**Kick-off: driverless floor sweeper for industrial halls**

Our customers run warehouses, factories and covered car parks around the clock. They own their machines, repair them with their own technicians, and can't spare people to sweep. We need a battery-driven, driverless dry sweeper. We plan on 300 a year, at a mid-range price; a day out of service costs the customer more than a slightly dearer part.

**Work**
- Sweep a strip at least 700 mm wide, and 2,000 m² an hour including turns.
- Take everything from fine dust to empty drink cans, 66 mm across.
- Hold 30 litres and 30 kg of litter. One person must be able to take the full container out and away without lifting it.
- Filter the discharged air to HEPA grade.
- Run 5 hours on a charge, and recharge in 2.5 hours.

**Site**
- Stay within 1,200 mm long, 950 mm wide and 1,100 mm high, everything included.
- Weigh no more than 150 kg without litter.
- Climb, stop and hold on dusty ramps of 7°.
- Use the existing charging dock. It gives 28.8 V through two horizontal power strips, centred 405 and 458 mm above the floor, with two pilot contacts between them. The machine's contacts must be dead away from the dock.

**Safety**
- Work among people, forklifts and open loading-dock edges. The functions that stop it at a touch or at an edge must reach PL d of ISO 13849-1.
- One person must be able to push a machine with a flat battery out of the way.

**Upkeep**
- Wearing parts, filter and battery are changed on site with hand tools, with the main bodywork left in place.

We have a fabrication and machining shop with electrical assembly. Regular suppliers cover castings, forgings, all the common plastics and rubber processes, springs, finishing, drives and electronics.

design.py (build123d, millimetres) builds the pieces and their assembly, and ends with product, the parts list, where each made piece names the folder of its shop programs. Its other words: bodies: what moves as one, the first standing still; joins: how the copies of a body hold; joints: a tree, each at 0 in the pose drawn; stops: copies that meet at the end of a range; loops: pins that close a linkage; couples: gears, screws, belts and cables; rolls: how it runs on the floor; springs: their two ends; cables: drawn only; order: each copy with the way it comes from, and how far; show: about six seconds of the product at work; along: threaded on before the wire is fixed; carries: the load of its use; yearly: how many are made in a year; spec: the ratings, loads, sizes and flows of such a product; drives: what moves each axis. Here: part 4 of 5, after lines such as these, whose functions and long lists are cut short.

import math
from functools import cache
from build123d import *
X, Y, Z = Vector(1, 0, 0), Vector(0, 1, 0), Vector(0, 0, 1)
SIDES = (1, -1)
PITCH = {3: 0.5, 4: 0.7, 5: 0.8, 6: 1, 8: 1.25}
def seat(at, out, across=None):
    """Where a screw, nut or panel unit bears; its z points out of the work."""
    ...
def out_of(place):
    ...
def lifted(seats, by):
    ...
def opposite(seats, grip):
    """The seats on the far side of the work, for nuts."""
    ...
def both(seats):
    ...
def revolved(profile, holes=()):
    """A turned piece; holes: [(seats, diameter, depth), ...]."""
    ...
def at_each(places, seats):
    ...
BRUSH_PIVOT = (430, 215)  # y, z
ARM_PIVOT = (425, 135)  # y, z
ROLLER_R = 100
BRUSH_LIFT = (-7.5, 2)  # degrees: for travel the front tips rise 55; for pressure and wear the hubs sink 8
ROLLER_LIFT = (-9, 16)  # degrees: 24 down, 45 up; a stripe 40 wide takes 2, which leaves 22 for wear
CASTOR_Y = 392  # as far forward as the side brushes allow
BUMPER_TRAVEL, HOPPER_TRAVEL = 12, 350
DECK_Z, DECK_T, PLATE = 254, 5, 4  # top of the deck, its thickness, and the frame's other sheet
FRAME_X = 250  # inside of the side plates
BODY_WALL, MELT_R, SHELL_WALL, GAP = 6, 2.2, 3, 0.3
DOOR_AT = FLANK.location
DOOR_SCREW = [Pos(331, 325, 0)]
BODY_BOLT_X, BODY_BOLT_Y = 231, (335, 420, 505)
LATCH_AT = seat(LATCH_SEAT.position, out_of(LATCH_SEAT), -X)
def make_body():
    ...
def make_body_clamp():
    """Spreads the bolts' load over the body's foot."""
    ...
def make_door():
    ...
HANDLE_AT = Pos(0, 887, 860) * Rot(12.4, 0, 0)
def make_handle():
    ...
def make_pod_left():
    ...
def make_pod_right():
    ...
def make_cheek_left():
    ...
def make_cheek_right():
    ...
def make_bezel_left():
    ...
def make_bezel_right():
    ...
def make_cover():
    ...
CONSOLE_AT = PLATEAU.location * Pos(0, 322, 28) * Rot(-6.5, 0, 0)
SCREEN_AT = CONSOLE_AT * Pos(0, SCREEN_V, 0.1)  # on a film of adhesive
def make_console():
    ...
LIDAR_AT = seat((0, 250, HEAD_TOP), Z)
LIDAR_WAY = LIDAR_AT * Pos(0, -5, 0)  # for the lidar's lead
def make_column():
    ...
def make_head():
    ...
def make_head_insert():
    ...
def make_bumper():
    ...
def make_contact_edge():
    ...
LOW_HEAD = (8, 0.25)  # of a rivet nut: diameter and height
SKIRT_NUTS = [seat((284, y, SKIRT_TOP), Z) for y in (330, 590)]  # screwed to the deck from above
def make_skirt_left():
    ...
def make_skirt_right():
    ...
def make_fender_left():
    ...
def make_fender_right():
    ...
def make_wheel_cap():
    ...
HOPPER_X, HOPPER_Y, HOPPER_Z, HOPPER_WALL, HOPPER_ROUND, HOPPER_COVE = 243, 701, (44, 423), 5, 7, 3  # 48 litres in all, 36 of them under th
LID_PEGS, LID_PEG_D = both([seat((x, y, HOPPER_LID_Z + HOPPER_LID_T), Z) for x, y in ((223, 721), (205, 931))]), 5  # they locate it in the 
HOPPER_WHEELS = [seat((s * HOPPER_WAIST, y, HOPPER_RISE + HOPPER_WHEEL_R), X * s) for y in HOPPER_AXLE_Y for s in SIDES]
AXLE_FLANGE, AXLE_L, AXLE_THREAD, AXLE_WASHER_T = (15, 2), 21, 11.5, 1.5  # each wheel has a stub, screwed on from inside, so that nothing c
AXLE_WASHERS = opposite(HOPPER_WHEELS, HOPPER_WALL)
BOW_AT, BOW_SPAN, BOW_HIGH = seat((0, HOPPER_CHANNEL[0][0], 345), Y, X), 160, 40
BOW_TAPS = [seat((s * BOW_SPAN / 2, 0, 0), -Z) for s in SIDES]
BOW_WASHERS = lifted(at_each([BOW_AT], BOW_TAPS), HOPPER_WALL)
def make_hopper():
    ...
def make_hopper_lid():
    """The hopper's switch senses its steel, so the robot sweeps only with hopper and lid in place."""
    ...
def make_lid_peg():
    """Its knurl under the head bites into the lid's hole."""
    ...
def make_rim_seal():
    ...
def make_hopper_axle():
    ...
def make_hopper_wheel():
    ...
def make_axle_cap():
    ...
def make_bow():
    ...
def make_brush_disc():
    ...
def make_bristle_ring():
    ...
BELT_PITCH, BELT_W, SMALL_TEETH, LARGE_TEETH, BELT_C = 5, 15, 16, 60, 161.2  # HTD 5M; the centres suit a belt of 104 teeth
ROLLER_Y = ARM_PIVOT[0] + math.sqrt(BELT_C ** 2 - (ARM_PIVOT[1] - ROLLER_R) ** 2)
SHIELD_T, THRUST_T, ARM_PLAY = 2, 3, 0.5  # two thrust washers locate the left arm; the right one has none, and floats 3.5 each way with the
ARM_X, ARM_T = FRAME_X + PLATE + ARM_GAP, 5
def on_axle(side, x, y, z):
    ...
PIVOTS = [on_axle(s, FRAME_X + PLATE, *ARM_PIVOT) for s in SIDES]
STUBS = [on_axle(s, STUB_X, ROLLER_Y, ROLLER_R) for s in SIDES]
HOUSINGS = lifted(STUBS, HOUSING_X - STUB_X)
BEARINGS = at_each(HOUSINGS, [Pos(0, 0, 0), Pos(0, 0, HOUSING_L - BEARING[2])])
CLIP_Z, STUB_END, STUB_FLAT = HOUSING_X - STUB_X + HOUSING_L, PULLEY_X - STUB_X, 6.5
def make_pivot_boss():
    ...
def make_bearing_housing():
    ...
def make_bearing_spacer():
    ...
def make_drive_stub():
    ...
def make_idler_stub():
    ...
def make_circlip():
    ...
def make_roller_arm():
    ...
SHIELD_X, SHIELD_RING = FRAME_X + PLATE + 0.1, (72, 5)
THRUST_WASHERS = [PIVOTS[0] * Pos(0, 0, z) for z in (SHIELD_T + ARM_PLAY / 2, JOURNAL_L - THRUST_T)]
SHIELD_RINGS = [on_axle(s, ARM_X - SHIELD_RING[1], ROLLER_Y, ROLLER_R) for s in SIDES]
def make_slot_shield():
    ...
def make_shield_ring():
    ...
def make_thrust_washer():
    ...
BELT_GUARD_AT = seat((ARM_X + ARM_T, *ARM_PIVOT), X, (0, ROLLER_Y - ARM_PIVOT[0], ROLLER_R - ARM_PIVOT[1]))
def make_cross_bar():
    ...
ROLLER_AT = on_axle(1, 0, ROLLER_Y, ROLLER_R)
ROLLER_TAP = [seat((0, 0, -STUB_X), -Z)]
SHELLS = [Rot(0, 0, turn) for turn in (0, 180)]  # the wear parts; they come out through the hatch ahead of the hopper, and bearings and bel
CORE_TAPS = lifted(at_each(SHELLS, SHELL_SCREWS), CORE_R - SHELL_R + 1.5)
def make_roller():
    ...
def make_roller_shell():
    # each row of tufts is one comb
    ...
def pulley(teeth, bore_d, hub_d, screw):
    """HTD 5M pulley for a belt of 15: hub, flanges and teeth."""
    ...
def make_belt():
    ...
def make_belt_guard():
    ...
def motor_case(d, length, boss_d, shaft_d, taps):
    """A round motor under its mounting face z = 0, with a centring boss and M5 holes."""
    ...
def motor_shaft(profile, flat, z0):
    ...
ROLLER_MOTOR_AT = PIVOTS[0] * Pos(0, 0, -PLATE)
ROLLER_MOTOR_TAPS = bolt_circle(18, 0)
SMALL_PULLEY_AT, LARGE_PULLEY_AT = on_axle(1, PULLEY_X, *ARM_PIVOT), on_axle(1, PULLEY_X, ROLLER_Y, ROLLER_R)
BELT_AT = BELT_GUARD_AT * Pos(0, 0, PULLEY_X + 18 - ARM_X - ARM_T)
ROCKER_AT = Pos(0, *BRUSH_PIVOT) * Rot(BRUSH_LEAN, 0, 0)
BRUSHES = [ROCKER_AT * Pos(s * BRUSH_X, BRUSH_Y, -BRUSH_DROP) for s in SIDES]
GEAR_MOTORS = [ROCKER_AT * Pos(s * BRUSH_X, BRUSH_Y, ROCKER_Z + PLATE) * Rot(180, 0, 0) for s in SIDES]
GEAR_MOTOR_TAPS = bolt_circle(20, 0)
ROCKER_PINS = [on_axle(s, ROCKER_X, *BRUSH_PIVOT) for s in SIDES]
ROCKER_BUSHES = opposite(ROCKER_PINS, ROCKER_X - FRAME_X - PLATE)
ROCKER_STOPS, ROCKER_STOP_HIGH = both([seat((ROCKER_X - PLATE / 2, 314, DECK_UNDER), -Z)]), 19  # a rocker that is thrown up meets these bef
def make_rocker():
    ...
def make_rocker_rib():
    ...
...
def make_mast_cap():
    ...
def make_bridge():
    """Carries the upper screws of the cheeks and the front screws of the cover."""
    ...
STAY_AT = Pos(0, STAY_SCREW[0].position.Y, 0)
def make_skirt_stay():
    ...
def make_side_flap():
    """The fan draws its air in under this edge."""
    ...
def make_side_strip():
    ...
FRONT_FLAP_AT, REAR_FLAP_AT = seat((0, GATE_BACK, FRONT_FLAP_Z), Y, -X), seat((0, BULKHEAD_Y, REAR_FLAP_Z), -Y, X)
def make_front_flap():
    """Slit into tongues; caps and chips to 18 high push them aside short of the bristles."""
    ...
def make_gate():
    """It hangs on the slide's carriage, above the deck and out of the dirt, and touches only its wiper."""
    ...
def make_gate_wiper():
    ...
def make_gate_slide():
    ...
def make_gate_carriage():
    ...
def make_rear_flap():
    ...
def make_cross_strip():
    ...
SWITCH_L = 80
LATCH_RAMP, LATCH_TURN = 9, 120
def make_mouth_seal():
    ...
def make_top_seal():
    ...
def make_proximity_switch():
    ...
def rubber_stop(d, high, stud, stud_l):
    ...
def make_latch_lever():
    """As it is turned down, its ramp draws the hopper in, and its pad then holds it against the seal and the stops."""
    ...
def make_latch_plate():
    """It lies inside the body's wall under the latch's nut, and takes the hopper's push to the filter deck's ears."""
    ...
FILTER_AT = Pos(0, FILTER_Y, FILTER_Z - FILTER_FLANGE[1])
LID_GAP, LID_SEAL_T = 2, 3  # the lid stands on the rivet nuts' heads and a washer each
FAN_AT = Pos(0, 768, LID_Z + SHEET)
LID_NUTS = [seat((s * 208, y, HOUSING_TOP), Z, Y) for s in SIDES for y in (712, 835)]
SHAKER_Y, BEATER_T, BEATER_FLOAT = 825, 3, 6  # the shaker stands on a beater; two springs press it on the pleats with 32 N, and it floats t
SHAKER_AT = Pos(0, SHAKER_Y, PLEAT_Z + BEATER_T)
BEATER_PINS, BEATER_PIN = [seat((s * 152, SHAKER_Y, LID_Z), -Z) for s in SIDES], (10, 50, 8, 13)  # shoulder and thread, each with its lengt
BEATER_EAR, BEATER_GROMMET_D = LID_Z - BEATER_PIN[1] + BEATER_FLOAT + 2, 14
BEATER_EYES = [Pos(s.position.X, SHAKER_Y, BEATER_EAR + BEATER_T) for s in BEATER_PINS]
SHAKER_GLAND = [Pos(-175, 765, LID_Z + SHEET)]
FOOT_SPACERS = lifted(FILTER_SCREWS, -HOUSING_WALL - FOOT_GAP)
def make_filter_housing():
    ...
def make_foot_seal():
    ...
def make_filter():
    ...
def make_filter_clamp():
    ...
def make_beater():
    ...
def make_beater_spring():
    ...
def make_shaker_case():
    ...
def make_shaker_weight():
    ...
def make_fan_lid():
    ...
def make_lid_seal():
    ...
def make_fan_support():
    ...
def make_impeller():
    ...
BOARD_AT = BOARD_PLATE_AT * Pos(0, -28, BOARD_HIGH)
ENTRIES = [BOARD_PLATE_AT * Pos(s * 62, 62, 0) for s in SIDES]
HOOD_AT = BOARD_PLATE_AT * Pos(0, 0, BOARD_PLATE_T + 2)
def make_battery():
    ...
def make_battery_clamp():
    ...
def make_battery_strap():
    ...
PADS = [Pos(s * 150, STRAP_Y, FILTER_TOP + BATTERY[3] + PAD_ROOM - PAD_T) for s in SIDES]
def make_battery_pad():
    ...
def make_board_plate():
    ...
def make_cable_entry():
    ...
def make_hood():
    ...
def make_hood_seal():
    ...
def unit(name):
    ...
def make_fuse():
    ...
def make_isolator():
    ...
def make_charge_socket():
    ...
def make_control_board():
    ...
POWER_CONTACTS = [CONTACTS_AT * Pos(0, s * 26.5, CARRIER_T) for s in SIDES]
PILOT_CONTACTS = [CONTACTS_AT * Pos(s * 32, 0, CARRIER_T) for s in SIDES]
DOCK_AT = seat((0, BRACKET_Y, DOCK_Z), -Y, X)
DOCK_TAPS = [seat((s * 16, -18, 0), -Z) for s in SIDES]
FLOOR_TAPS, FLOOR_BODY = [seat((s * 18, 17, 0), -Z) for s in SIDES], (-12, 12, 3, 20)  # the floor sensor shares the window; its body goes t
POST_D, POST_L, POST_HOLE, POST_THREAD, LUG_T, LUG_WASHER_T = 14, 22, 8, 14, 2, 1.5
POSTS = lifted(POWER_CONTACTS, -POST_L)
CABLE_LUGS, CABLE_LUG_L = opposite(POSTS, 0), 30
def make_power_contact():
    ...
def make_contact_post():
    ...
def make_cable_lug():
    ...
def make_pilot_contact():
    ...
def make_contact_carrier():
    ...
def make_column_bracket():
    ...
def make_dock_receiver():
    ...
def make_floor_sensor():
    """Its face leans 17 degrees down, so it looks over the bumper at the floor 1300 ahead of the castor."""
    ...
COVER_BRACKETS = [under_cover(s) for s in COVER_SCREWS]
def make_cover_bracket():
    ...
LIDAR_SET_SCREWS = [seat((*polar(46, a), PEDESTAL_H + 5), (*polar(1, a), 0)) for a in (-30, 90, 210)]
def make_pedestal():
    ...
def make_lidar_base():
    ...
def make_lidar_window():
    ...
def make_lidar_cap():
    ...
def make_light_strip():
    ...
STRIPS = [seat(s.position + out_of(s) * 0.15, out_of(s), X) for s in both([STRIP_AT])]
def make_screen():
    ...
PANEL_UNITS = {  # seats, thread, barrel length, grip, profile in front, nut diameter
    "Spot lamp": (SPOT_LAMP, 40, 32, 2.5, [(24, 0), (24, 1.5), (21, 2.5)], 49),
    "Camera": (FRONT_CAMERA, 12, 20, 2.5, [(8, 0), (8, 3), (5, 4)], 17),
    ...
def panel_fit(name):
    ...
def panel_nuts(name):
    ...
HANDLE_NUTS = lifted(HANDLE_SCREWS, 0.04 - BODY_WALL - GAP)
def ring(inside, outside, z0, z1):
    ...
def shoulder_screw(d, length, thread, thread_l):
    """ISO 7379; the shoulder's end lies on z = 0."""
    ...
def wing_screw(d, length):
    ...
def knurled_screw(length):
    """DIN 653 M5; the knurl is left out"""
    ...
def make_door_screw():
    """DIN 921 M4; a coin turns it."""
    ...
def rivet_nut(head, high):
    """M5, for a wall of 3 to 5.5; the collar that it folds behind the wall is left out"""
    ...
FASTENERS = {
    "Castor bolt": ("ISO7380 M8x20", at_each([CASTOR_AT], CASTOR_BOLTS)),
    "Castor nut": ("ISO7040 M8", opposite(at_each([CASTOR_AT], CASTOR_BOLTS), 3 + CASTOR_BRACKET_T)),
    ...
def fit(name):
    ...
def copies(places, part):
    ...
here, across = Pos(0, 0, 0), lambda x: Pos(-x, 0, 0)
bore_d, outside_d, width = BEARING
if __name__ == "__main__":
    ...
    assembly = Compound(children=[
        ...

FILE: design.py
        *copies([here, across(2 * RIB_X + PLATE)], make_deck_rib()),  # Deck rib
        BATTERY_STOP * make_battery_stop(),  # Battery stop-1
        *copies([here, across(2 * FRAME_X + PLATE)], make_side_plate()),  # Side plate
        make_tunnel_wall(),  # Tunnel wall-1
        make_tunnel_hood(),  # Tunnel hood-1
        make_bulkhead(),  # Bulkhead-1
        make_roller_hatch(),  # Roller hatch-1
        *copies(HATCH_SCREWS, knurled_screw(8)),  # Hatch screw
        make_filter_deck(),  # Filter deck-1
        *copies(GUIDE_ROLLERS, make_guide_roller()),  # Guide roller
        *copies(GUIDE_ROLLERS, shoulder_screw(*ROLLER_PIN)),  # Roller pin
        make_castor_bracket(),  # Castor bracket-1
        make_mast(),  # Mast-1
        make_mast_cap(),  # Mast cap-1
        make_bridge(),  # Bridge-1
        make_board_plate(),  # Board plate-1
        *copies([STAY_AT, STAY_AT * Rot(0, 0, 180)], make_skirt_stay()),  # Skirt stay
        *copies(LUGS[:4], make_lug()),  # Lug
        *copies(LUGS[4:], make_slotted_lug()),  # Slotted lug
        *copies(GROMMETS, grommet(GROMMET_D, DECK_T)),  # Grommet
        LIDAR_WAY * Pos(0, 0, -SHELL_WALL) * grommet(SMALL_GROMMET_D, PLATE),  # Lidar grommet-1
        *copies(SIDE_GROMMETS, grommet(SMALL_GROMMET_D, PLATE)),  # Side grommet
        CASTOR_AT * make_castor_plate(),  # Castor plate-1
        CASTOR_AT * make_castor_fork(),  # Castor fork-1
        on_axle(1, 0, CASTOR_Y + CASTOR_TRAIL, CASTOR_D / 2) * make_castor_wheel(),  # Castor wheel-1
        *copies(CARRIERS, make_wheel_carrier()),  # Wheel carrier
        *copies(WHEELS, make_hub_stator()),  # Hub stator
        *copies(WHEELS, make_hub_rotor()),  # Hub rotor
        *copies(WHEELS, make_brake_lever()),  # Brake lever
        *copies(WHEELS, make_tyre()),  # Tyre
        *copies(CAPS, make_wheel_cap()),  # Wheel cap

        *copies(TRACK_BRACKETS, make_track_bracket()),  # Track bracket
        *copies([here, across(2 * FRAME_X - FLAP_T)], make_side_flap()),  # Side flap
        *copies([here, across(2 * (FRAME_X - FLAP_T) - SIDE_STRIP_T)], make_side_strip()),  # Side strip
        make_gate(),  # Gate-1
        make_gate_wiper(),  # Gate wiper-1
        SLIDE_AT * make_gate_slide(),  # Gate slide-1
        SLIDE_AT * make_gate_carriage(),  # Gate carriage-1
        FRONT_FLAP_AT * make_front_flap(),  # Front flap-1
        REAR_FLAP_AT * make_rear_flap(),  # Rear flap-1
        *copies(lifted([FRONT_FLAP_AT, REAR_FLAP_AT], FLAP_T), make_cross_strip()),  # Cross strip
        ROLLER_MOTOR_AT * motor_case(80, 110, 22, 12, ROLLER_MOTOR_TAPS),  # Roller motor-1
        ROLLER_MOTOR_AT * motor_shaft([(0, -29.9), (6, -29.9), (6, 24), (3.99, 24), (3.99, 51), (0, 51)], 3.5, 25),  # Roller motor shaft-1
        *copies(PIVOTS, make_pivot_boss()),  # Pivot boss
        *copies([here, across(2 * ARM_X + ARM_T)], make_roller_arm()),  # Roller arm
        *copies(THRUST_WASHERS, make_thrust_washer()),  # Thrust washer
        *copies([here, across(2 * SHIELD_X + SHIELD_T)], make_slot_shield()),  # Slot shield
        *copies(SHIELD_RINGS, make_shield_ring()),  # Shield ring
        make_cross_bar(),  # Cross bar-1
        *copies(HOUSINGS, make_bearing_housing()),  # Bearing housing
        *copies(BEARINGS, ring(27.1, outside_d, 0, width)),  # Bearing outer ring
        *copies(BEARINGS, ring(bore_d, 27, 0, width)),  # Bearing inner ring
        *copies(lifted(HOUSINGS, width), make_bearing_spacer()),  # Bearing spacer
        STUBS[0] * make_drive_stub(),  # Drive stub-1
        STUBS[1] * make_idler_stub(),  # Idler stub-1
        *copies(lifted(STUBS, CLIP_Z), make_circlip()),  # Circlip
        ROLLER_AT * make_roller(),  # Roller-1
        *copies(at_each([ROLLER_AT], SHELLS), make_roller_shell()),  # Roller shell
        SMALL_PULLEY_AT * pulley(SMALL_TEETH, 8, 17, 4),  # Small pulley-1
        LARGE_PULLEY_AT * pulley(LARGE_TEETH, 15, 50, 6),  # Large pulley-1
        BELT_AT * make_belt(),  # Belt-1
        BELT_GUARD_AT * make_belt_guard(),  # Belt guard-1
        ROCKER_AT * make_rocker(),  # Rocker-1
        ROCKER_AT * make_rocker_rib(),  # Rocker rib-1
        *copies(ROCKER_BUSHES, make_rocker_bush()),  # Rocker bush
        *copies(ROCKER_PINS, shoulder_screw(10, 10, 8, 13)),  # Rocker pin
        *copies(ROCKER_STOPS, rubber_stop(12, ROCKER_STOP_HIGH, 5, DECK_T)),  # Rocker stop
        *copies(GEAR_MOTORS, motor_case(52, 125, 28, 12, GEAR_MOTOR_TAPS)),  # Gear motor
        *copies(GEAR_MOTORS, motor_shaft([(0, -29.9), (6, -29.9), (6, 32), (0, 32)], 5, 7)),  # Gear motor shaft
        *copies(BRUSHES, make_brush_hub()),  # Brush hub
        *copies(BRUSHES, make_brush_disc()),  # Brush disc
        *copies(BRUSHES, make_bristle_ring()),  # Bristle ring
        *copies(BRUSHES, ring(8.4, 36, 97.5, 100)),  # Brush washer
        *copies(opposite(BRUSHES, -97.5), wing_screw(8, 20)),  # Wing screw
        *copies(ACTUATORS, make_actuator_case()),  # Actuator case
        *copies([a * Pos(0, 0, reach) for a, reach in zip(ACTUATORS, REACH)], make_actuator_rod()),  # Actuator rod
        *copies(EYE_BOLTS, shoulder_screw(6, EYE_SHOULDER, 5, 9.5)),  # Eye bolt
        make_mouth_seal(),  # Mouth seal-1
        make_top_seal(),  # Top seal-1
        *copies(HOPPER_STOPS, rubber_stop(10, 8, 4, 10)),  # Hopper stop
        *copies(BUMPER_SWITCHES + HOPPER_SWITCH, make_proximity_switch()),  # Proximity switch
        make_hopper(),  # Hopper-1
        make_hopper_lid(),  # Hopper lid-1
        make_rim_seal(),  # Rim seal-1
        *copies(LID_PEGS, make_lid_peg()),  # Lid peg
        *copies(HOPPER_WHEELS, make_hopper_axle()),  # Hopper axle
        *copies(AXLE_WASHERS, ring(6.4, 30, 0, AXLE_WASHER_T)),  # Axle washer
        *copies(HOPPER_WHEELS, make_hopper_wheel()),  # Hopper wheel
        *copies(HOPPER_WHEELS, make_axle_cap()),  # Axle cap
        BOW_AT * make_bow(),  # Bow-1
        *copies(BOW_WASHERS, ring(6.4, 18, 0, 1.6)),  # Bow washer
        LATCH_AT * make_latch_lever(),  # Latch lever-1
        make_latch_plate(),  # Latch plate-1
        make_filter_housing(),  # Filter housing-1
        make_foot_seal(),  # Foot seal-1
        *copies(FOOT_SPACERS, ring(5.3, 10, 0, FOOT_GAP)),  # Foot spacer
        FILTER_AT * make_filter(),  # Filter-1
        make_filter_clamp(),  # Filter clamp-1
        *copies(FILTER_KNOBS, knurled_screw(16)),  # Filter screw
        make_beater(),  # Beater-1
        *copies(BEATER_EYES, grommet(BEATER_GROMMET_D, BEATER_T)),  # Beater grommet
        *copies(BEATER_PINS, shoulder_screw(*BEATER_PIN)),  # Beater pin
        *copies(BEATER_PINS, make_beater_spring()),  # Beater spring
        SHAKER_AT * make_shaker_case(),  # Shaker case-1
        SHAKER_AT * make_shaker_weight(),  # Shaker weight-1
        make_fan_lid(),  # Fan lid-1
        make_lid_seal(),  # Lid seal-1
        *copies(LID_NUTS, rivet_nut(10, 1)),  # Lid nut
        *copies(lifted(LID_NUTS, LID_GAP + SHEET), wing_screw(5, 20)),  # Lid screw
        SHAKER_GLAND[0] * revolved([(3, -6), (6, -6), (6, 0), (8.5, 0), (8.5, 6), (7, 6), (7, 16), (3, 16)]),  # Cable gland-1
        FAN_AT * make_fan_support(),  # Fan support-1
        FAN_AT * make_impeller(),  # Impeller-1
        make_battery(),  # Battery-1
        make_battery_strap(),  # Battery strap-1
        make_battery_clamp(),  # Battery clamp-1
        *copies(PADS, make_battery_pad()),  # Battery pad
        ISOLATOR_AT * make_isolator(),  # Isolator-1
        SOCKET_AT * make_charge_socket(),  # Charge socket-1
        unit("Computer"),  # Computer-1
        unit("Traction driver"),  # Traction driver-1
        unit("Brush driver"),  # Brush driver-1
        unit("Converter"),  # Converter-1
        unit("Safety controller"),  # Safety controller-1
        unit("Speaker"),  # Speaker-1
        unit("Contactor"),  # Contactor-1
        unit("Charge relay"),  # Charge relay-1
        FUSES[0] * make_fuse(),  # Main fuse-1
        FUSES[1] * make_fuse(),  # Fuse block-1
        BOARD_AT * make_control_board(),  # Control board-1
        HOOD_AT * make_hood(),  # Electronics hood-1
        make_hood_seal(),  # Hood seal-1
        *copies(ENTRIES, make_cable_entry()),  # Cable entry
        make_column_bracket(),  # Column bracket-1
        make_contact_carrier(),  # Contact carrier-1
        *copies(POWER_CONTACTS, make_power_contact()),  # Power contact
        *copies(POSTS, make_contact_post()),  # Contact post
        *copies(CABLE_LUGS, make_cable_lug()),  # Cable lug
        *copies(lifted(CABLE_LUGS, LUG_T), ring(6.4, 14, 0, LUG_WASHER_T)),  # Lug washer
        *copies(PILOT_CONTACTS, make_pilot_contact()),  # Pilot contact
        DOCK_AT * make_dock_receiver(),  # Dock receiver-1
        DOCK_AT * make_floor_sensor(),  # Floor sensor-1
        make_bumper_beam(),  # Bumper beam-1
        make_front_guard(),  # Front guard-1
        GUARD_WAY * grommet(SMALL_GROMMET_D, BEAM_T),  # Guard grommet-1
        *copies(GUIDES, make_guide_bush()),  # Guide bush
        *copies(GUIDES, make_bumper_spring()),  # Bumper spring
        *copies(GUIDES, shoulder_screw(8, GUIDE_L, 6, 11)),  # Guide rod
        make_bumper(),  # Bumper-1
        make_contact_edge(),  # Contact edge-1
        make_body(),  # Body-1
        *copies([here, across(2 * BODY_BOLT_X)], make_body_clamp()),  # Body clamp
        DOOR_AT * make_door(),  # Side door-1
        *copies(at_each([DOOR_AT], DOOR_SCREW), make_door_screw()),  # Door screw
        HANDLE_AT * make_handle(),  # Handle-1
        *copies(HANDLE_NUTS, rivet_nut(*LOW_HEAD)),  # Handle nut
        make_pod_left(),  # Pod left-1
        make_pod_right(),  # Pod right-1
        make_fender_left(),  # Fender left-1
        make_fender_right(),  # Fender right-1
        make_skirt_left(),  # Skirt left-1
        make_skirt_right(),  # Skirt right-1
        *copies(both(SKIRT_NUTS), rivet_nut(*LOW_HEAD)),  # Skirt nut
        *copies(COVER_BRACKETS, make_cover_bracket()),  # Cover bracket
        make_column(),  # Column-1
        make_cheek_left(),  # Cheek left-1
        make_cheek_right(),  # Cheek right-1
        make_bezel_left(),  # Bezel left-1
        make_bezel_right(),  # Bezel right-1
        *copies(STRIPS, make_light_strip()),  # Light strip
        make_cover(),  # Top cover-1
        CONSOLE_AT * make_console(),  # Console-1
        SCREEN_AT * make_screen(),  # Screen-1
        make_head(),  # Head-1
        make_head_insert(),  # Head insert-1
        LIDAR_AT * make_pedestal(),  # Lidar pedestal-1
        LIDAR_AT * make_lidar_base(),  # Lidar base-1
        LIDAR_AT * make_lidar_window(),  # Lidar window-1
        LIDAR_AT * make_lidar_cap(),  # Lidar cap-1
        *panel_fit("Spot lamp"),  # Spot lamp
        *panel_nuts("Spot lamp"),  # Spot lamp nut
        *panel_fit("Camera"),  # Camera
        *panel_nuts("Camera"),  # Camera nut
        *panel_fit("Sonar"),  # Sonar
        *panel_nuts("Sonar"),  # Sonar nut
        *panel_fit("Rear sonar"),  # Rear sonar
        *panel_nuts("Rear sonar"),  # Rear sonar nut
        *panel_fit("Drop sensor"),  # Drop sensor
        *panel_nuts("Drop sensor"),  # Drop sensor nut
        *panel_fit("Track sensor"),  # Track sensor
        *panel_nuts("Track sensor"),  # Track sensor nut
        *panel_fit("Brake switch"),  # Brake switch
        *panel_nuts("Brake switch"),  # Brake switch nut
        *panel_fit("Side sensor"),  # Side sensor
        *panel_nuts("Side sensor"),  # Side sensor nut
        *panel_fit("Tail lamp"),  # Tail lamp
        *panel_nuts("Tail lamp"),  # Tail lamp nut
        *panel_fit("Latch"),  # Latch
        *panel_nuts("Latch"),  # Latch nut
        *panel_fit("Stop button"),  # Stop button
        *panel_nuts("Stop button"),  # Stop button nut
        *panel_fit("Button"),  # Button
        *panel_nuts("Button"),  # Button nut
        *panel_fit("Beacon"),  # Beacon
        *panel_nuts("Beacon"),  # Beacon nut
        *fit("Castor bolt"),  # Castor bolt
        *fit("Castor nut"),  # Castor nut
        *fit("Wheel screw"),  # Wheel screw
        *fit("Cap screw"),  # Cap screw
        *fit("Flap screw"),  # Flap screw
        *fit("Gate screw"),  # Gate screw
        *fit("Tongue screw"),  # Tongue screw
        *fit("Slide screw"),  # Slide screw
        *fit("Track screw"),  # Track screw
        *fit("Boss screw"),  # Boss screw
        *fit("Boss nut"),  # Boss nut
        *fit("Bar screw"),  # Bar screw
        *fit("Housing screw"),  # Housing screw
        *fit("Stub pin"),  # Stub pin
        *fit("Roller screw"),  # Roller screw
        *fit("Shell screw"),  # Shell screw
        *fit("Small pulley screw"),  # Small pulley screw
        *fit("Large pulley screw"),  # Large pulley screw
        *fit("Guard screw"),  # Guard screw
        *fit("Rocker nut"),  # Rocker nut
        *fit("Gear motor screw"),  # Gear motor screw
        *fit("Hub screw"),  # Hub screw
        *fit("Drive pin"),  # Drive pin
        *fit("Eye nut"),  # Eye nut
        *fit("Bush screw"),  # Bush screw
        *fit("Guide nut"),  # Guide nut
        *fit("Switch nut"),  # Switch nut
        *fit("Axle screw"),  # Axle screw
        *fit("Bow screw"),  # Bow screw
        *fit("Roller pin nut"),  # Roller pin nut
        *fit("Filter box screw"),  # Filter box screw
        *fit("Shaker screw"),  # Shaker screw
        *fit("Beater washer"),  # Beater washer
        *fit("Beater nut"),  # Beater nut
        *fit("Fan screw"),  # Fan screw
        *fit("Lid washer"),  # Lid washer
        *fit("Strap screw"),  # Strap screw
        *fit("Battery screw"),  # Battery screw
        *fit("Unit screw"),  # Unit screw
        *fit("Panel screw"),  # Panel screw
        *fit("Socket screw"),  # Socket screw
        *fit("Isolator screw"),  # Isolator screw
        *fit("Standoff"),  # Standoff
        *fit("Board screw"),  # Board screw
        *fit("Hood nut"),  # Hood nut
        *fit("Hood screw"),  # Hood screw
        *fit("Contact screw"),  # Contact screw
        *fit("Carrier screw"),  # Carrier screw
        *fit("Lug screw"),  # Lug screw
        *fit("Dock screw"),  # Dock screw
        *fit("Bracket screw"),  # Bracket screw
        *fit("Column screw"),  # Column screw
        *fit("Body insert"),  # Body insert
        *fit("Door insert"),  # Door insert
        *fit("Pod insert"),  # Pod insert
        *fit("Handle screw"),  # Handle screw
        *fit("Fender screw"),  # Fender screw
        *fit("Pod screw"),  # Pod screw
        *fit("Foot screw"),  # Foot screw
        *fit("Body bolt"),  # Body bolt
        *fit("Clamp screw"),  # Clamp screw
        *fit("Back screw"),  # Back screw
        *fit("Skirt screw"),  # Skirt screw
        *fit("Stay screw"),  # Stay screw
        *fit("Bumper screw"),  # Bumper screw
        *fit("Edge screw"),  # Edge screw
        *fit("Bezel screw"),  # Bezel screw
        *fit("Cheek screw"),  # Cheek screw
        *fit("Cover clinch nut"),  # Cover clinch nut
        *fit("Cheek top screw"),  # Cheek top screw
        *fit("Cover screw"),  # Cover screw
        *fit("Recess screw"),  # Recess screw
        *fit("Pedestal screw"),  # Pedestal screw
        *fit("Lidar pin"),  # Lidar pin
        *fit("Lidar screw"),  # Lidar screw
    ])


# ---- The product
STEEL, GALVANISED, BAR_ALLOY, TURNING_STEEL = "mild steel S235", "galvanised steel DX51D", "aluminium 6061-T6", "steel C45"
MATT, DARK, GLOSS, BLACK = "#58595b plastic", "#4c4d4f plastic", "#7d7e86 paint", "#232325 paint"


def xyz(v):
    return [round(c, 3) for c in Vector(v)]


def named(name, *numbers):
    return [f"{name}-{n}" for n in numbers]


def span(name, first, last):
    return named(name, *range(first, last + 1))


def made(material, finish, *names):
    return {name: {"folder": name.lower().replace(" ", "_"), "material": material, "finish": finish} for name in names}


def bought(what, material, finish, grams, threads=()):
    return {"bought": what, "material": material, "finish": finish, "grams": grams, "threads": list(threads)}


def tapped(seats, d, depth, pitch=None, male=False):
    return [{"male": male, "d": d, "pitch": pitch or PITCH[d], "from": xyz(s.position), "to": xyz(s.position - out_of(s) * depth)} for s in seats]


def shank(d, length, pitch=None, top=0):
    return tapped([Pos(0, 0, top)], d, length, pitch, male=True)


HUB_MOTOR = "geared brushless hub motor 24 V 250 W, 175 mm tyre, with Hall sensors, two-channel encoder and spring brake, opened electrically or by a latching hand lever with a signal contact"
GATE_SLIDE = "linear actuator with ball-guided carriage 24 V 100 N, stroke 75, self-locking lead screw with end switches"
ROLLER_MOTOR = "brushless motor 80 mm, 24 V 200 W 2000 rpm"
GEAR_MOTOR = "planetary gear motor 52 mm, 24 V 50 W 110 rpm"
ACTUATOR = "linear actuator 24 V 500 N, stroke 50, self-locking screw with end switches and potentiometer"
SEALED_BEARING = "ball bearing 6004-2RS, 20 x 42 x 12"
CASTOR = "swivel castor 100 x 30, polyurethane, 150 kg, plate 100 x 85"
FAN = "brushless motor 24 V 170 W 3700 rpm with backward-curved fan wheel 200 mm and finger guard, 850 m3/h in free air"
SHAKER = "vibration motor 24 V 20 W 3000 rpm"
LIDAR = "32-beam lidar 12 V 12 W, Ethernet"
LATCH = "compression latch with wing lever, barrel M16, grip adjustable by 3 either way, with detents and stops at both ends"
SONAR_UNIT, RANGER = ("ultrasonic sensor 5 V 0.15 W", "#e4e4e6 plastic", 25, 1.5), ("time-of-flight sensor 5 V 0.2 W", "black plastic", 6, 1)
LOW_NUT = bought("blind rivet nut M5, low head, sheet 3-5.5, steel", "steel", "zinc steel", 1.9, tapped([Pos(0, 0, -9)], 5, 5.5))
SMALL_GROMMET = bought("rubber grommet for an 18 mm hole, 18 x 14, 4 mm panel", "rubber", "black rubber", 1.5)
PANEL_PARTS = {  # what it is, finish, grams, pitch of its barrel
    "Spot lamp": ("blue LED warning spot 24 V 10 W", "white plastic", 110, 1.5), "Camera": ("time-of-flight depth camera 5 V 2 W, USB, M12 barrel", "black plastic", 25, 0.5),
    "Sonar": SONAR_UNIT, "Rear sonar": SONAR_UNIT, "Side sensor": RANGER, "Drop sensor": RANGER,
    "Track sensor": ("time-of-flight floor sensor 24 V 0.5 W, M12 barrel, two self-testing outputs, IP67", "black plastic", 18, 1), "Brake switch": ("sealed push button 16 mm, 24 V 3 A", "black plastic", 15, 1),
    "Tail lamp": ("red LED lamp 24 V 1 W", "red plastic", 14, 1), "Stop button": ("emergency stop button 22 mm, two break contacts 24 V 6 A", "#d0231c plastic", 60, 1.5),
    "Button": ("push button 22 mm, 24 V 3 A", "stainless steel", 35, 1), "Beacon": ("amber LED beacon 24 V 4 W", "#f59a1b plastic", 120, 1.5),
    "Latch": (LATCH, "black plastic", 12, 1)}

PIECES = {
    **made(STEEL, BLACK, "Deck", "Deck rib", "Battery stop", "Side plate", "Tunnel wall", "Tunnel hood", "Bulkhead", "Filter deck", "Castor bracket", "Mast", "Mast cap", "Bridge", "Board plate",
           "Skirt stay", "Lug", "Slotted lug", "Roller arm", "Cross bar", "Rocker", "Rocker rib", "Bumper beam", "Front guard", "Side strip", "Gate"),
    **made(GALVANISED, "zinc steel", "Body clamp", "Cross strip", "Roller hatch", "Filter clamp", "Beater", "Battery strap", "Column bracket", "Cover bracket", "Fan lid",
           "Hopper lid", "Battery clamp", "Track bracket"),
    **made(TURNING_STEEL, "zinc steel", "Hopper axle"),
    **made(BAR_ALLOY, "aluminium", "Wheel carrier", "Bearing housing", "Brush hub", "Lidar pedestal"),
    **made(TURNING_STEEL, "blackened steel", "Drive stub", "Idler stub", "Bearing spacer"),
    **made("brass C360", "brass", "Pivot boss"),
    **made("acetal (POM)", "black plastic", "Rocker bush", "Guide bush", "Guide roller", "Contact carrier", "Thrust washer"),
    **made("PET", "black plastic", "Slot shield"),
    **made("copper", "nickel", "Power contact", "Pilot contact", "Contact post"),
    **made("rubber NR", "black rubber", "Side flap", "Front flap", "Rear flap"),
    **made("foam", "#2a2a2a foam", "Mouth seal", "Top seal", "Lid seal", "Hood seal", "Foot seal", "Rim seal", "Shield ring"),
    **made("felt", "#2a2a2a felt", "Battery pad", "Gate wiper"),
    **made("HDPE", MATT, "Body", "Handle", "Hopper", "Filter housing"),
    **made("ABS", MATT, "Bumper", "Skirt left", "Skirt right", "Fender left", "Fender right", "Side door", "Wheel cap"),
    **made("ABS", DARK, "Column", "Head", "Head insert", "Console"),
    **made("PA12", DARK, "Pod left", "Pod right"),
    **made("ABS", GLOSS, "Cheek left", "Cheek right", "Bezel left", "Bezel right", "Top cover"),
    **made("ABS", "#232325 plastic", "Belt guard", "Electronics hood"),
    **made("PP", "#3c3c3e plastic", "Brush disc"),
    **made("spring steel", "steel", "Bumper spring", "Beater spring"),
    **made("FR4", "green", "Control board"),
    **made(GALVANISED, "zinc steel", "Latch plate"),
    "Grommet": bought("rubber grommet for a 30 mm hole, 30 x 24, 5 mm panel", "rubber", "black rubber", 4),
    "Lidar grommet": SMALL_GROMMET,
    "Side grommet": SMALL_GROMMET,
    "Guard grommet": SMALL_GROMMET,
    "Cable entry": bought("split grommet for twelve leads of 3.5, window 52 x 24, 3 mm panel, IP54, unused ways closed", "rubber", "black rubber", 10),
    "Castor plate": bought(CASTOR, "steel", "zinc steel", 260),
    "Castor fork": bought(CASTOR, "steel", "zinc steel", 380),
    "Castor wheel": bought(CASTOR, "polyurethane", "#3a3a3c plastic", 320),
    "Hub stator": bought(HUB_MOTOR, "steel", "steel", 2600, tapped(STATOR_TAPS, 6, 14)),
    "Hub rotor": bought(HUB_MOTOR, "aluminium", "#4a4a4c paint", 2200, tapped(ROTOR_TAPS, 3, 8)),
    "Tyre": bought(HUB_MOTOR, "rubber", "#3d3d3f rubber", 560),
    "Brake lever": bought(HUB_MOTOR, "steel", "black paint", 100),
    "Gate slide": bought(GATE_SLIDE, "aluminium", "aluminium", 520),
    "Gate carriage": bought(GATE_SLIDE, "aluminium", "aluminium", 60, tapped(CARRIAGE_TAPS, 4, 9)),
    "Roller motor": bought(ROLLER_MOTOR, "aluminium", "black paint", 2300, tapped(ROLLER_MOTOR_TAPS, 5, 10)),
    "Roller motor shaft": bought(ROLLER_MOTOR, "steel", "steel", 52),
    "Bearing outer ring": bought(SEALED_BEARING, "bearing steel", "steel", 45),
    "Bearing inner ring": bought(SEALED_BEARING, "bearing steel", "steel", 24),
    "Circlip": bought("shaft circlip DIN 471 20 x 1.2, groove 19 x 1.3", "spring steel", "blackened steel", 1.3),
    "Roller": bought("roller brush core 62 x 458, PP, with drive inserts and M5 inserts", "PP", "#2e2e30 plastic", 1100, tapped(ROLLER_TAP, 8, 20) + tapped(CORE_TAPS, 5, 12)),
    "Roller shell": bought("tufted half shell of a roller brush 200 x 480, for a core of 62", "PP", "#2e2e30 plastic", 750),
    "Roller pin": bought("shoulder screw ISO 7379 10 x 20, M8", "steel", "blackened steel", 26, shank(*ROLLER_PIN[2:])),
    "Rocker stop": bought(f"rubber stop, 12 across and {ROCKER_STOP_HIGH} high, bonded to an M5 stud", "rubber", "black rubber", 4, shank(5, DECK_T)),
    "Hatch screw": bought("knurled thumb screw DIN 653 M5 x 8", "steel", "zinc steel", 11, shank(5, 8)),
    "Filter screw": bought("knurled thumb screw DIN 653 M5 x 16", "steel", "zinc steel", 12, shank(5, 16)),
    "Door screw": bought("slotted pan head screw with large head DIN 921 M4 x 8", "steel", "#58595b paint", 2.4, shank(4, 8)),
    "Hopper wheel": bought("plastic wheel 80 x 20, plain bore 10", "PP", "black plastic", 60),
    "Axle washer": bought("mudguard washer 6.4 x 30 x 1.5", "steel", "zinc steel", 8),
    "Lid peg": bought("press-in pilot pin 5 x 14, with flat head and knurled neck", "steel", "zinc steel", 2),
    "Axle cap": bought("capped push-on spring clip for a plain 10 mm shaft", "spring steel", "zinc steel", 4),
    "Bow": bought(f"bow handle, {BOW_SPAN} between its M6 inserts", "PA6", "black plastic", 60, tapped(BOW_TAPS, 6, 14)),
    "Bow washer": bought("large washer DIN 9021 6.4 x 18 x 1.6", "steel", "zinc steel", 2.8),
    "Beater grommet": bought("rubber grommet for a 14 mm hole, 14 x 11, 3 mm panel", "rubber", "black rubber", 1),
    "Beater pin": bought("shoulder screw ISO 7379 10 x 50, M8", "steel", "blackened steel", 45, shank(*BEATER_PIN[2:])),
    "Foot spacer": bought(f"spacer 5.3 x 10 x {FOOT_GAP}", "steel", "zinc steel", 1.8),
    "Cable lug": bought("tinned copper tube lug 10 mm2, hole for M6", "copper", "tin", 7),
    "Lug washer": bought("conical spring washer DIN 6796, 6.4 x 14 x 1.5", "spring steel", "zinc steel", 1.4),
    "Charge socket": bought("two-pole charging socket 48 V 50 A, keyed and finger-safe, with foot", "PA6", "black plastic", 90),
    "Floor sensor": bought("time-of-flight floor sensor 24 V 1 W, range 2 m, two self-testing outputs, IP67", "PC", "#2a2a2c plastic", 30, tapped(FLOOR_TAPS, 4, 5)),
    "Small pulley": bought("timing pulley HTD 5M, 16 teeth, 15 wide, bore 8", "steel", "steel", 80, tapped([seat((8.5, 0, 4), X)], 4, 4.5)),
    "Large pulley": bought("timing pulley HTD 5M, 60 teeth, 15 wide, bore 15", "aluminium", "aluminium", 400, tapped([seat((25, 0, 4), X)], 6, 17.5)),
    "Belt": bought("timing belt HTD 520-5M-15", "rubber", "black rubber", 30),
    "Rocker pin": bought("shoulder screw ISO 7379 10 x 10, M8", "steel", "blackened steel", 20, shank(8, 13)),
    "Eye bolt": bought(f"shoulder screw ISO 7379 6 x {EYE_SHOULDER}, M5", "steel", "blackened steel", 10.4, shank(5, 9.5)),
    "Gear motor": bought(GEAR_MOTOR, "steel", "steel", 1250, tapped(GEAR_MOTOR_TAPS, 5, 10)),
    "Gear motor shaft": bought(GEAR_MOTOR, "steel", "steel", 60),
    "Bristle ring": bought("side brush tufts 414 mm, PP bristles on a PP ring", "PP", "#3a3a3c plastic", 520),
    "Brush washer": bought("large washer 8.4 x 36 x 2.5", "steel", "zinc steel", 19),
    "Wing screw": bought("wing screw DIN 316 M8 x 20", "steel", "zinc steel", 24, shank(8, 20)),
    "Actuator case": bought(ACTUATOR, "aluminium", "aluminium", 750),
    "Actuator rod": bought(ACTUATOR, "aluminium", "aluminium", 110),
    "Hopper stop": bought("rubber stop, 10 across and 8 high, bonded to an M4 stud", "rubber", "black rubber", 2, shank(4, 10)),
    "Latch lever": bought(LATCH, "zinc", "black paint", 55),
    "Lid screw": bought("wing screw DIN 316 M5 x 20", "steel", "zinc steel", 8.7, shank(5, 20)),
    "Lid nut": bought("blind rivet nut M5, flat head, sheet 3-5.5, steel", "steel", "zinc steel", 2.2, tapped([Pos(0, 0, -9)], 5, 5.5)),
    "Handle nut": LOW_NUT,
    "Skirt nut": LOW_NUT,
    "Proximity switch": bought(f"inductive proximity switch M12 x {SWITCH_L}, 24 V 0.2 W, 8 mm range, make and break outputs", "brass", "nickel", 40, shank(12, SWITCH_L, 1, SWITCH_L)),
    "Filter": bought("pleated HEPA filter 340 x 104 x 150, shakeable, with flange and gasket", "paper", "#e8e4d8 plastic", 950),
    "Shaker case": bought(SHAKER, "aluminium", "black paint", 420),
    "Shaker weight": bought(SHAKER, "steel", "steel", 65),
    "Cable gland": bought("cable gland M12 x 1.5", "PA6", "black plastic", 5, shank(12, 6, 1.5)),
    "Fan support": bought(FAN, "steel", "zinc steel", 2000),
    "Impeller": bought(FAN, "PA6", "black plastic", 900),
    "Battery": bought("LiFePO4 battery 25.6 V 75 Ah in a sealed case with two grips, with management board, cell protection, thermistor, on/off input, CAN and a fused charging port", "ABS", "#23262b plastic", 18000),
    "Isolator": bought("battery isolator switch 48 V 100 A", "PA6", "#b5261e plastic", 260),
    "Traction driver": bought("dual brushless motor driver 24 V 2 x 30 A, CAN, with safe torque off, brake outputs, a brake release input and encoder outputs", "aluminium", "black paint", 620),
    "Brush driver": bought("eight-channel motor driver 24 V 40 A, CAN, with current limits", "aluminium", "black paint", 560),
    "Converter": bought("DC converter 24 V to 12 V, 120 W", "aluminium", "aluminium", 240),
    "Speaker": bought("speaker with amplifier 12 V 5 W", "ABS", "black plastic", 130),
    "Contactor": bought("contactor 24 V 100 A with precharge and mirror contact", "PA6", "black plastic", 230),
    "Charge relay": bought("two-pole DC relay 50 A, coil 24 V, with auxiliary contact", "PA6", "black plastic", 180),
    "Safety controller": bought("safety controller 24 V 4 W, PL d, IP65, with ten two-channel inputs, contact edge input, two encoder inputs for safe direction and safely limited speed, restart input, contactor feedback and two safe outputs", "PA6", "#e0b000 plastic", 320),
    "Main fuse": bought("MIDI fuse 80 A 58 V in its holder", "PA6", "black plastic", 70),
    "Fuse block": bought("blade fuse block 32 V with fuses of 10 A and 5 A and a minus bar", "PA6", "black plastic", 70),
    "Computer": bought("fanless computer 12 V 40 W, 100 TOPS, with radio and inertial unit", "aluminium", "#2b2b2e paint", 1900),
    "Dock receiver": bought("infrared dock receiver 5 V 0.1 W", "PC", "#2a2a2c plastic", 7, tapped(DOCK_TAPS, 4, 5)),
    "Guide rod": bought(f"shoulder screw ISO 7379 8 x {GUIDE_L}, M6", "steel", "blackened steel", 47, shank(6, 11)),
    "Contact edge": bought("safety contact edge 24 V with end resistor, self-adhesive, live part 7 x 5 that switches at 1 mm, beside a plain screw flange 8 wide", "rubber", "#4c4d4f rubber", 50),
    "Light strip": bought("cyan LED marker 24 V 1 W, self-adhesive", "PC", "#19e0e6 plastic", 12),
    "Screen": bought("touch screen 10.1 inch, 12 V 6 W", "glass", "#15171a paint", 520),
    "Lidar base": bought(LIDAR, "aluminium", "aluminium", 300, tapped(lifted(LIDAR_SET_SCREWS, 1.5), 5, 9.5)),
    "Lidar window": bought(LIDAR, "PC", "#2a2a2e paint", 480),
    "Lidar cap": bought(LIDAR, "aluminium", "aluminium", 90),
    **{name: bought(what, "PC", finish, grams, shank(*PANEL_UNITS[name][1:3], pitch)) for name, (what, finish, grams, pitch) in PANEL_PARTS.items()},
    **{f"{name} nut": bought(f"panel nut M{PANEL_UNITS[name][1]} x {pitch}", "PA6", "black plastic", 2, tapped([Pos(0, 0, 4)], PANEL_UNITS[name][1], 4, pitch)) for name, (*_, pitch) in PANEL_PARTS.items()},
    **{name: {"bought": code} for name, (code, _) in FASTENERS.items()}}

for name in ("Housing screw", "Filter box screw", "Bracket screw", "Body bolt", "Battery screw"):
    d, length = map(int, FASTENERS[name][0].split(" M")[1].split("x"))
    PIECES[name] = bought(f"hex flange bolt M{d} x {length}, class 8.8, zinc plated, DIN 6921", "steel", "zinc steel", round(d * d * (length + 16) / 160, 1), shank(d, length))
PIECES["Latch"]["material"] = "zinc"
PIECES["Bumper screw"]["finish"] = PIECES["Stay screw"]["finish"] = PIECES["Edge screw"]["finish"] = "zinc steel"
PIECES["Cheek screw"]["finish"] = PIECES["Pod screw"]["finish"] = PIECES["Skirt screw"]["finish"] = "blackened steel"
PIECES["Fan lid"]["threads"] = tapped(SHAKER_GLAND, 12, SHEET, 1.5)
PIECES["Deck"]["threads"] = tapped([seat((s.position.X, NOSE_Y, s.position.Z), -Y) for s in BUMPER_SWITCHES], 12, DECK_T, 1)
PIECES["Filter deck"]["threads"] = tapped([Pos(s.position.X, s.position.Y, FILTER_TOP) for s in HOPPER_SWITCH], 12, SHEET, 1)


def wheel_body(n):
    return [f"Hub rotor-{n}", f"Tyre-{n}", f"Wheel cap-{n}", *span("Cap screw", 3 * n - 2, 3 * n)]


def brush_body(n):
    return [*(f"{name}-{n}" for name in ("Gear motor shaft", "Brush hub", "Brush disc", "Bristle ring", "Brush washer", "Wing screw", "Hub screw")), *named("Drive pin", 2 * n - 1, 2 * n)]

BODIES = {
    "frame": ["Deck-1"], "left wheel": wheel_body(1), "right wheel": wheel_body(2), "castor fork": ["Castor fork-1"], "castor wheel": ["Castor wheel-1"],
    "rocker": ["Rocker-1", "Rocker rib-1", *named("Rocker pin", 1, 2), *named("Rocker nut", 1, 2), *named("Slotted lug", 1, 2), *named("Gear motor", 1, 2), *span("Gear motor screw", 1, 8), "Eye bolt-3", "Eye nut-3"],
    "left brush": brush_body(1), "right brush": brush_body(2),
    "roller arms": [*named("Roller arm", 1, 2), "Cross bar-1", *named("Slotted lug", 3, 4), *span("Bar screw", 1, 4), *named("Bearing housing", 1, 2), *span("Bearing outer ring", 1, 4),
                    *span("Housing screw", 1, 8), "Eye bolt-4", "Eye nut-4", "Belt-1", "Belt guard-1", *named("Guard screw", 1, 2), *named("Slot shield", 1, 2), *named("Shield ring", 1, 2)],
    "roller": ["Roller-1", *named("Roller shell", 1, 2), *span("Shell screw", 1, 6), "Drive stub-1", "Idler stub-1", *span("Bearing inner ring", 1, 4), *named("Bearing spacer", 1, 2),
               *named("Circlip", 1, 2), *span("Stub pin", 1, 4), "Roller screw-1", "Large pulley-1", "Large pulley screw-1"],
    "roller motor shaft": ["Roller motor shaft-1", "Small pulley-1", "Small pulley screw-1"],
    "brush actuator": ["Actuator case-1"], "brush actuator rod": ["Actuator rod-1"], "roller actuator": ["Actuator case-2"], "roller actuator rod": ["Actuator rod-2"],
    "impeller": ["Impeller-1"], "shaker weight": ["Shaker weight-1"],
    "gate": ["Gate-1", "Gate carriage-1", "Front flap-1", "Cross strip-1", *span("Gate screw", 1, 4), *span("Tongue screw", 1, 4)],
    "left brake lever": ["Brake lever-1"], "right brake lever": ["Brake lever-2"],
    "hopper": ["Hopper-1", "Hopper lid-1", "Rim seal-1", "Bow-1", *named("Bow screw", 1, 2), *named("Bow washer", 1, 2),
               *[copy for name in ("Lid peg", "Hopper axle", "Axle washer", "Axle screw", "Axle cap") for copy in span(name, 1, 4)]],
    **{f"hopper wheel {n}": [f"Hopper wheel-{n}"] for n in range(1, 5)}, **{f"guide roller {n}": [f"Guide roller-{n}"] for n in range(1, 7)}, "latch": ["Latch lever-1"],
    "bumper": ["Bumper-1", "Bumper beam-1", "Front guard-1", "Guard grommet-1", "Contact edge-1", *span("Guide rod", 1, 4), *span("Guide nut", 1, 4), *span("Bumper screw", 1, 5),
               *named("Edge screw", 1, 2), "Drop sensor-1", "Drop sensor nut-1"]}


def joined(how, first, others):
    return [[other, first, how] for other in others]


JOINS = [  # the frame is coated as one weldment, before its bushes and grommets go in
    *joined("weld", "Deck-1", [*named("Side plate", 1, 2), "Tunnel wall-1", "Castor bracket-1", "Mast-1", *named("Skirt stay", 1, 2), *named("Deck rib", 1, 2)]),
    *joined("weld", "Tunnel wall-1", named("Deck rib", 1, 2)), *joined("weld", "Filter deck-1", ["Bulkhead-1", "Battery stop-1"]),
    *[join for n in (1, 2) for join in joined("weld", f"Side plate-{n}", ["Tunnel wall-1", "Tunnel hood-1", "Bulkhead-1", "Filter deck-1"])],
    *joined("weld", "Mast-1", ["Mast cap-1", "Bridge-1", "Board plate-1", *span("Lug", 1, 4), *named("Deck rib", 1, 2)]),
    *joined("weld", "Rocker-1", ["Rocker rib-1", *named("Slotted lug", 1, 2)]), *joined("weld", "Cross bar-1", named("Slotted lug", 3, 4)), ["Front guard-1", "Bumper beam-1", "weld"],
    *joined("snap", "Deck-1", span("Grommet", 1, 7)), ["Lidar grommet-1", "Mast cap-1", "snap"], ["Guard grommet-1", "Front guard-1", "snap"], *joined("snap", "Board plate-1", named("Cable entry", 1, 2)),
    *joined("press", "Board plate-1", span("Standoff", 1, 4) + span("Hood nut", 1, 4)), ["Lidar pin-1", "Lidar pedestal-1", "press"],
    *joined("crimp", "Skirt left-1", named("Skirt nut", 1, 2)), *joined("crimp", "Skirt right-1", named("Skirt nut", 3, 4)),
    *[[f"Cover clinch nut-{n}", f"Cover bracket-{n}", "press"] for n in range(1, 5)], *joined("press", "Bridge-1", span("Cover clinch nut", 5, 10)),
    *joined("press", "Body-1", ["Door insert-1", *span("Body insert", 1, 10)]), *joined("press", "Handle-1", span("Pod insert", 1, 4)),  # the inserts are melted in
    *joined("crimp", "Handle-1", span("Handle nut", 1, 6)), *joined("crimp", "Filter housing-1", span("Lid nut", 1, 4)),
    *[join for n, stub_name in ((1, "Drive stub-1"), (2, "Idler stub-1")) for join in (
        *joined("press", stub_name, named("Stub pin", 2 * n - 1, 2 * n) + named("Bearing inner ring", 2 * n - 1, 2 * n)), [f"Circlip-{n}", stub_name, "snap"],
        *joined("glue", f"Bearing housing-{n}", named("Bearing outer ring", 2 * n - 1, 2 * n)), *joined("press", f"Brush hub-{n}", named("Drive pin", 2 * n - 1, 2 * n)),
        [f"Shield ring-{n}", f"Roller arm-{n}", "glue"], [f"Shield ring-{n}", f"Slot shield-{n}", "glue"], [f"Beater grommet-{n}", "Beater-1", "snap"], [f"Contact post-{n}", f"Power contact-{n}", "solder"], [f"Side grommet-{n}", f"Side plate-{n}", "snap"],
        [f"Rocker bush-{n}", f"Side plate-{n}", "press"], [f"Battery pad-{n}", "Battery strap-1", "glue"], [f"Bristle ring-{n}", f"Brush disc-{n}", "weld"])],
    ["Mouth seal-1", "Bulkhead-1", "glue"], ["Top seal-1", "Filter clamp-1", "glue"], ["Lid seal-1", "Fan lid-1", "glue"], ["Hood seal-1", "Board plate-1", "glue"],
    ["Foot seal-1", "Filter deck-1", "glue"], ["Gate wiper-1", "Tunnel hood-1", "glue"], ["Rim seal-1", "Hopper lid-1", "glue"], ["Rim seal-1", "Hopper-1", "rests"],
    *joined("press", "Hopper lid-1", span("Lid peg", 1, 4)), *[[f"Axle cap-{n}", f"Hopper axle-{n}", "clamp"] for n in range(1, 5)],
    ["Contact edge-1", "Bumper-1", "glue"], ["Console-1", "Top cover-1", "glue"],
    ["Screen-1", "Console-1", "glue"], ["Head insert-1", "Head-1", "glue"], ["Light strip-1", "Cheek left-1", "glue"], ["Light strip-2", "Cheek right-1", "glue"]]


def joint(name, kind, on, moves, at, axis, **more):
    return {"name": name, "type": kind, "on": on, "moves": moves, "at": xyz(at), "axis": xyz(axis), **more}


def stroke(k, pivot, degrees):
    """How far an actuator's rod moves when its lever turns by an angle."""
    eye = (EYES[k + 2] - Vector(0, *pivot)).rotate(Axis.X, degrees) + Vector(0, *pivot)
    return round((eye - EYES[k]).length - REACH[k], 1)


STROKES = [[stroke(0, BRUSH_PIVOT, a) for a in BRUSH_LIFT], [stroke(1, ARM_PIVOT, a) for a in ROLLER_LIFT]]
JOINTS = [
    joint("left wheel", "hinge", "frame", "left wheel", WHEELS[0].position, X),
    joint("right wheel", "hinge", "frame", "right wheel", WHEELS[1].position, X),
    *[joint(f"{side} brake lever", "hinge", "frame", f"{side} brake lever", WHEELS[n - 1].position, X, range=[BRAKE_RELEASE, 0], holds_by=[f"Hub stator-{n}", f"Brake lever-{n}"])
      for n, side in ((1, "left"), (2, "right"))],
    joint("castor swivel", "hinge", "frame", "castor fork", CASTOR_AT.position, Z),
    joint("castor wheel", "hinge", "castor fork", "castor wheel", (0, CASTOR_Y + CASTOR_TRAIL, CASTOR_D / 2), X),
    joint("brush lift", "hinge", "frame", "rocker", (0, *BRUSH_PIVOT), X),
    joint("left brush", "hinge", "rocker", "left brush", BRUSHES[0].position, out_of(BRUSHES[0])),
    joint("right brush", "hinge", "rocker", "right brush", BRUSHES[1].position, out_of(BRUSHES[1])),
    joint("roller lift", "hinge", "frame", "roller arms", (0, *ARM_PIVOT), X),
    joint("roller", "hinge", "roller arms", "roller", (0, ROLLER_Y, ROLLER_R), X),
    joint("roller motor", "hinge", "frame", "roller motor shaft", SMALL_PULLEY_AT.position, X),
    joint("gate", "slide", "frame", "gate", (SLIDE_AT * Pos(0, 10, 28)).position, Z, range=[0, GATE_LIFT]),
    *[j for k, name in enumerate(("brush", "roller")) for j in (
        joint(f"{name} actuator swing", "hinge", "frame", f"{name} actuator", EYES[k], X),
        joint(f"{name} stroke", "slide", f"{name} actuator", f"{name} actuator rod", EYES[k + 2], out_of(ACTUATORS[k]), range=STROKES[k]))],
    joint("fan", "hinge", "frame", "impeller", FAN_AT.position, Z),
    joint("shaker", "hinge", "frame", "shaker weight", (SHAKER_AT * Pos(0, 0, 30)).position, X),
    joint("latch", "hinge", "frame", "latch", LATCH_AT.position, out_of(LATCH_AT), range=[0, LATCH_TURN], holds_by=["Latch-1", "Latch lever-1"]),
    # drawn out, the hopper also sinks onto its wheels
    joint("hopper", "slide", "frame", "hopper", (0, HOPPER_Y, HOPPER_Z[0]), Y, range=[0, HOPPER_TRAVEL], comes_out=True, after={"latch": LATCH_TURN}, holds_by=["Latch lever-1", "Hopper-1"]),
    *[joint(f"hopper wheel {n}", "hinge", "hopper", f"hopper wheel {n}", s.position + out_of(s) * 8, X) for n, s in enumerate(HOPPER_WHEELS, 1)],
    *[joint(f"guide roller {n}", "hinge", "frame", f"guide roller {n}", s.position + out_of(s) * 10, X) for n, s in enumerate(GUIDE_ROLLERS, 1)],
    joint("bumper", "slide", "frame", "bumper", GUIDES[0].position, Y, range=[0, BUMPER_TRAVEL])]  # hit on a corner, it also yaws by up to 2 degrees


def drive(name, by, rated, peak, speed, brake=False):
    return {"joint": name, "by": by, "rated": rated, "peak": peak, "speed": speed, "brake": brake}


DRIVES = [
    *[drive(f"{side} wheel", [f"Hub stator-{n}", f"Hub rotor-{n}"], 16, 35, 912, True) for n, side in ((1, "left"), (2, "right"))],
    *[drive(f"{side} brush", [f"Gear motor-{n}", f"Gear motor shaft-{n}"], 4, 8, 660) for n, side in ((1, "left"), (2, "right"))],
    *[drive(f"{name} stroke", [f"Actuator case-{n}", f"Actuator rod-{n}"], 500, 750, 10, True) for n, name in ((1, "brush"), (2, "roller"))],
    drive("roller", ["Roller motor-1", "Roller motor shaft-1"], 3.4, 8, 3200),
    drive("gate", ["Gate slide-1", "Gate carriage-1"], 100, 150, 60, True),
    drive("fan", ["Fan support-1", "Impeller-1"], 0.44, 0.8, 22200),
    drive("shaker", ["Shaker case-1", "Shaker weight-1"], 0.05, 0.15, 18000)]


def put(names, way=None, travel=60, **more):
    names = [names] if isinstance(names, str) else names
    return {"put": names, **({"from": xyz(Vector(way).normalized()), "travel": travel} if way else {}), **more}


def routed(names, *moves):
    return put(names, path=[xyz(move) for move in moves])


def along_axes(name, seats, numbers, travel):
    """Steps that put copies in, each along its own axis."""
    ways = {}
    for n in numbers or range(1, len(seats) + 1):
        ways.setdefault(tuple(xyz(out_of(seats[n - 1]))), []).append(f"{name}-{n}")
    return [put(names, way, travel) for way, names in ways.items()]


def fasten(name, *numbers, travel=30):
    return along_axes(name, FASTENERS[name][1], numbers, travel)


def mount(name, *numbers):
    seats = PANEL_UNITS[name][0]
    return [*along_axes(name, seats, numbers, 60), *along_axes(f"{name} nut", opposite(seats, 0), numbers, 50)]


def group(name, *steps):
    return {"group": name, "steps": list(steps)}


def bearing_unit(n, stub_name):
    out = X * SIDES[n - 1]
    rings = lambda k: [f"Bearing outer ring-{k}", f"Bearing inner ring-{k}"]
    return group(f"bearing unit {n}", put(stub_name), put(rings(2 * n - 1), out, 80), put(f"Bearing housing-{n}", out, 80), put(f"Bearing spacer-{n}", out, 70), put(rings(2 * n), out, 60),
                 put(f"Circlip-{n}", out, 40), put(named("Stub pin", 2 * n - 1, 2 * n), -out, 25))


def brush_steps(n):
    up = out_of(BRUSHES[n - 1])
    return [group(f"brush {n}", put(f"Brush disc-{n}"), put(f"Bristle ring-{n}", -up)), put(f"@brush {n}", -up, 80), put(f"Brush washer-{n}", -up, 100), put(f"Wing screw-{n}", -up, 100)]


def cheek_steps(n, side):
    return [group(f"{side} cheek", put(f"Bezel {side}-1"), *mount("Sonar", n), put(f"Cheek {side}-1", Y, 100), *fasten("Bezel screw", 2 * n - 1, 2 * n), put(f"Light strip-{n}", -Y)),
            put(f"@{side} cheek", (SIDES[n - 1] * 0.6, -1, 0.1), 200)]


ROCKER_UP = out_of(ROCKER_AT)


def swung_in(k, angle):
    """An actuator drops through the deck leaning, and is then swung between its upper lugs."""
    up = (EYES[k] - EYES[k + 2]).rotate(Axis.X, angle)
    return put([f"Actuator case-{k + 1}", f"Actuator rod-{k + 1}"], up, 220, turn={"at": xyz(EYES[k + 2]), "axis": xyz(X), "angle": angle})


ORDER = [
    put("Side plate-2"), put(["Tunnel wall-1", "Bulkhead-1"], X), put("Tunnel hood-1", Z, 330), put("Side plate-1", X), put("Deck-1", Z, 320),
    put([*named("Deck rib", 1, 2), "Castor bracket-1"], -Z, 250), put(named("Skirt stay", 1, 2), -Z, 100), put("Filter deck-1", Z), put("Battery stop-1", Z), put("Mast-1", Z),
    group("bridge", put("Bridge-1"), *fasten("Cover clinch nut", *range(5, 11), travel=8)), put("@bridge", Y, 100), put("Mast cap-1", Z, 100),
    group("board plate", put("Board plate-1"), put(span("Standoff", 1, 4), -Y), *fasten("Hood nut")), put("@board plate", Y),
    put(named("Lug", 1, 2), -Y), put(named("Lug", 3, 4), Y), put([*span("Grommet", 1, 6), "Lidar grommet-1"], Z, 30), put("Grommet-7", -Y, 30),
    put("Side grommet-1", X, 30), put("Side grommet-2", -X, 30), put(named("Cable entry", 1, 2), Y, 30), put(named("Rocker stop", 1, 2), -Z, 30),
    put("Rocker bush-1", -X, 20), put("Rocker bush-2", X, 20), put(span("Guide bush", 1, 4), -Y), *fasten("Bush screw"),
    put([*span("Bumper spring", 1, 4), *named("Proximity switch", 1, 2)], -Y, 80), *fasten("Switch nut", 1, 2, travel=80),
    group("beam", put("Bumper beam-1"), put("Front guard-1", -Z), put("Guard grommet-1", Y, 30), *mount("Drop sensor")), put("@beam", -Y, 250), put(span("Guide rod", 1, 4), Y, 115), *fasten("Guide nut"),
    group("rocker", put("Rocker-1"), put(named("Slotted lug", 1, 2), ROCKER_UP), put("Rocker rib-1", -ROCKER_UP),
          *[put([f"Gear motor-{n}", f"Gear motor shaft-{n}"], ROCKER_UP) for n in (1, 2)], *fasten("Gear motor screw"),
          put(named("Brush hub", 1, 2), -ROCKER_UP), *fasten("Hub screw"), put(span("Drive pin", 1, 4), -ROCKER_UP)),
    put("@rocker", -Z, 300), put("Rocker pin-1", X, 30), put("Rocker pin-2", -X, 30), *fasten("Rocker nut"),
    swung_in(0, 10), put("Eye bolt-1", X, 50), routed("Eye bolt-3", X * 45, Y * 70, Z * -200), *fasten("Eye nut", 1), routed("Eye nut-3", X * -20, Y * 70, Z * -200),
    put(["Castor plate-1", "Castor fork-1", "Castor wheel-1"], -Z, 100), *fasten("Castor bolt"),
    *[routed(f"Castor nut-{n + 1}", Z * 25, Y * (-80 - s.position.Y), Z * -200) for n, s in enumerate(CASTOR_BOLTS)],
    put("Gate wiper-1", -Z, 200), put(["Gate slide-1", "Gate carriage-1"], -Y, 80), *fasten("Slide screw"),
    group("gate", put("Gate-1"), put("Front flap-1", Y), put("Cross strip-1", Y), *fasten("Gate screw")), put("@gate", -Z, 320), *fasten("Tongue screw"),
    routed(["Roller motor-1", "Roller motor shaft-1"], X * -56, Z * -200),
    group("cross bar", put("Cross bar-1"), put(named("Slotted lug", 3, 4), Z)), routed("@cross bar", Y * -30, Z * -200),
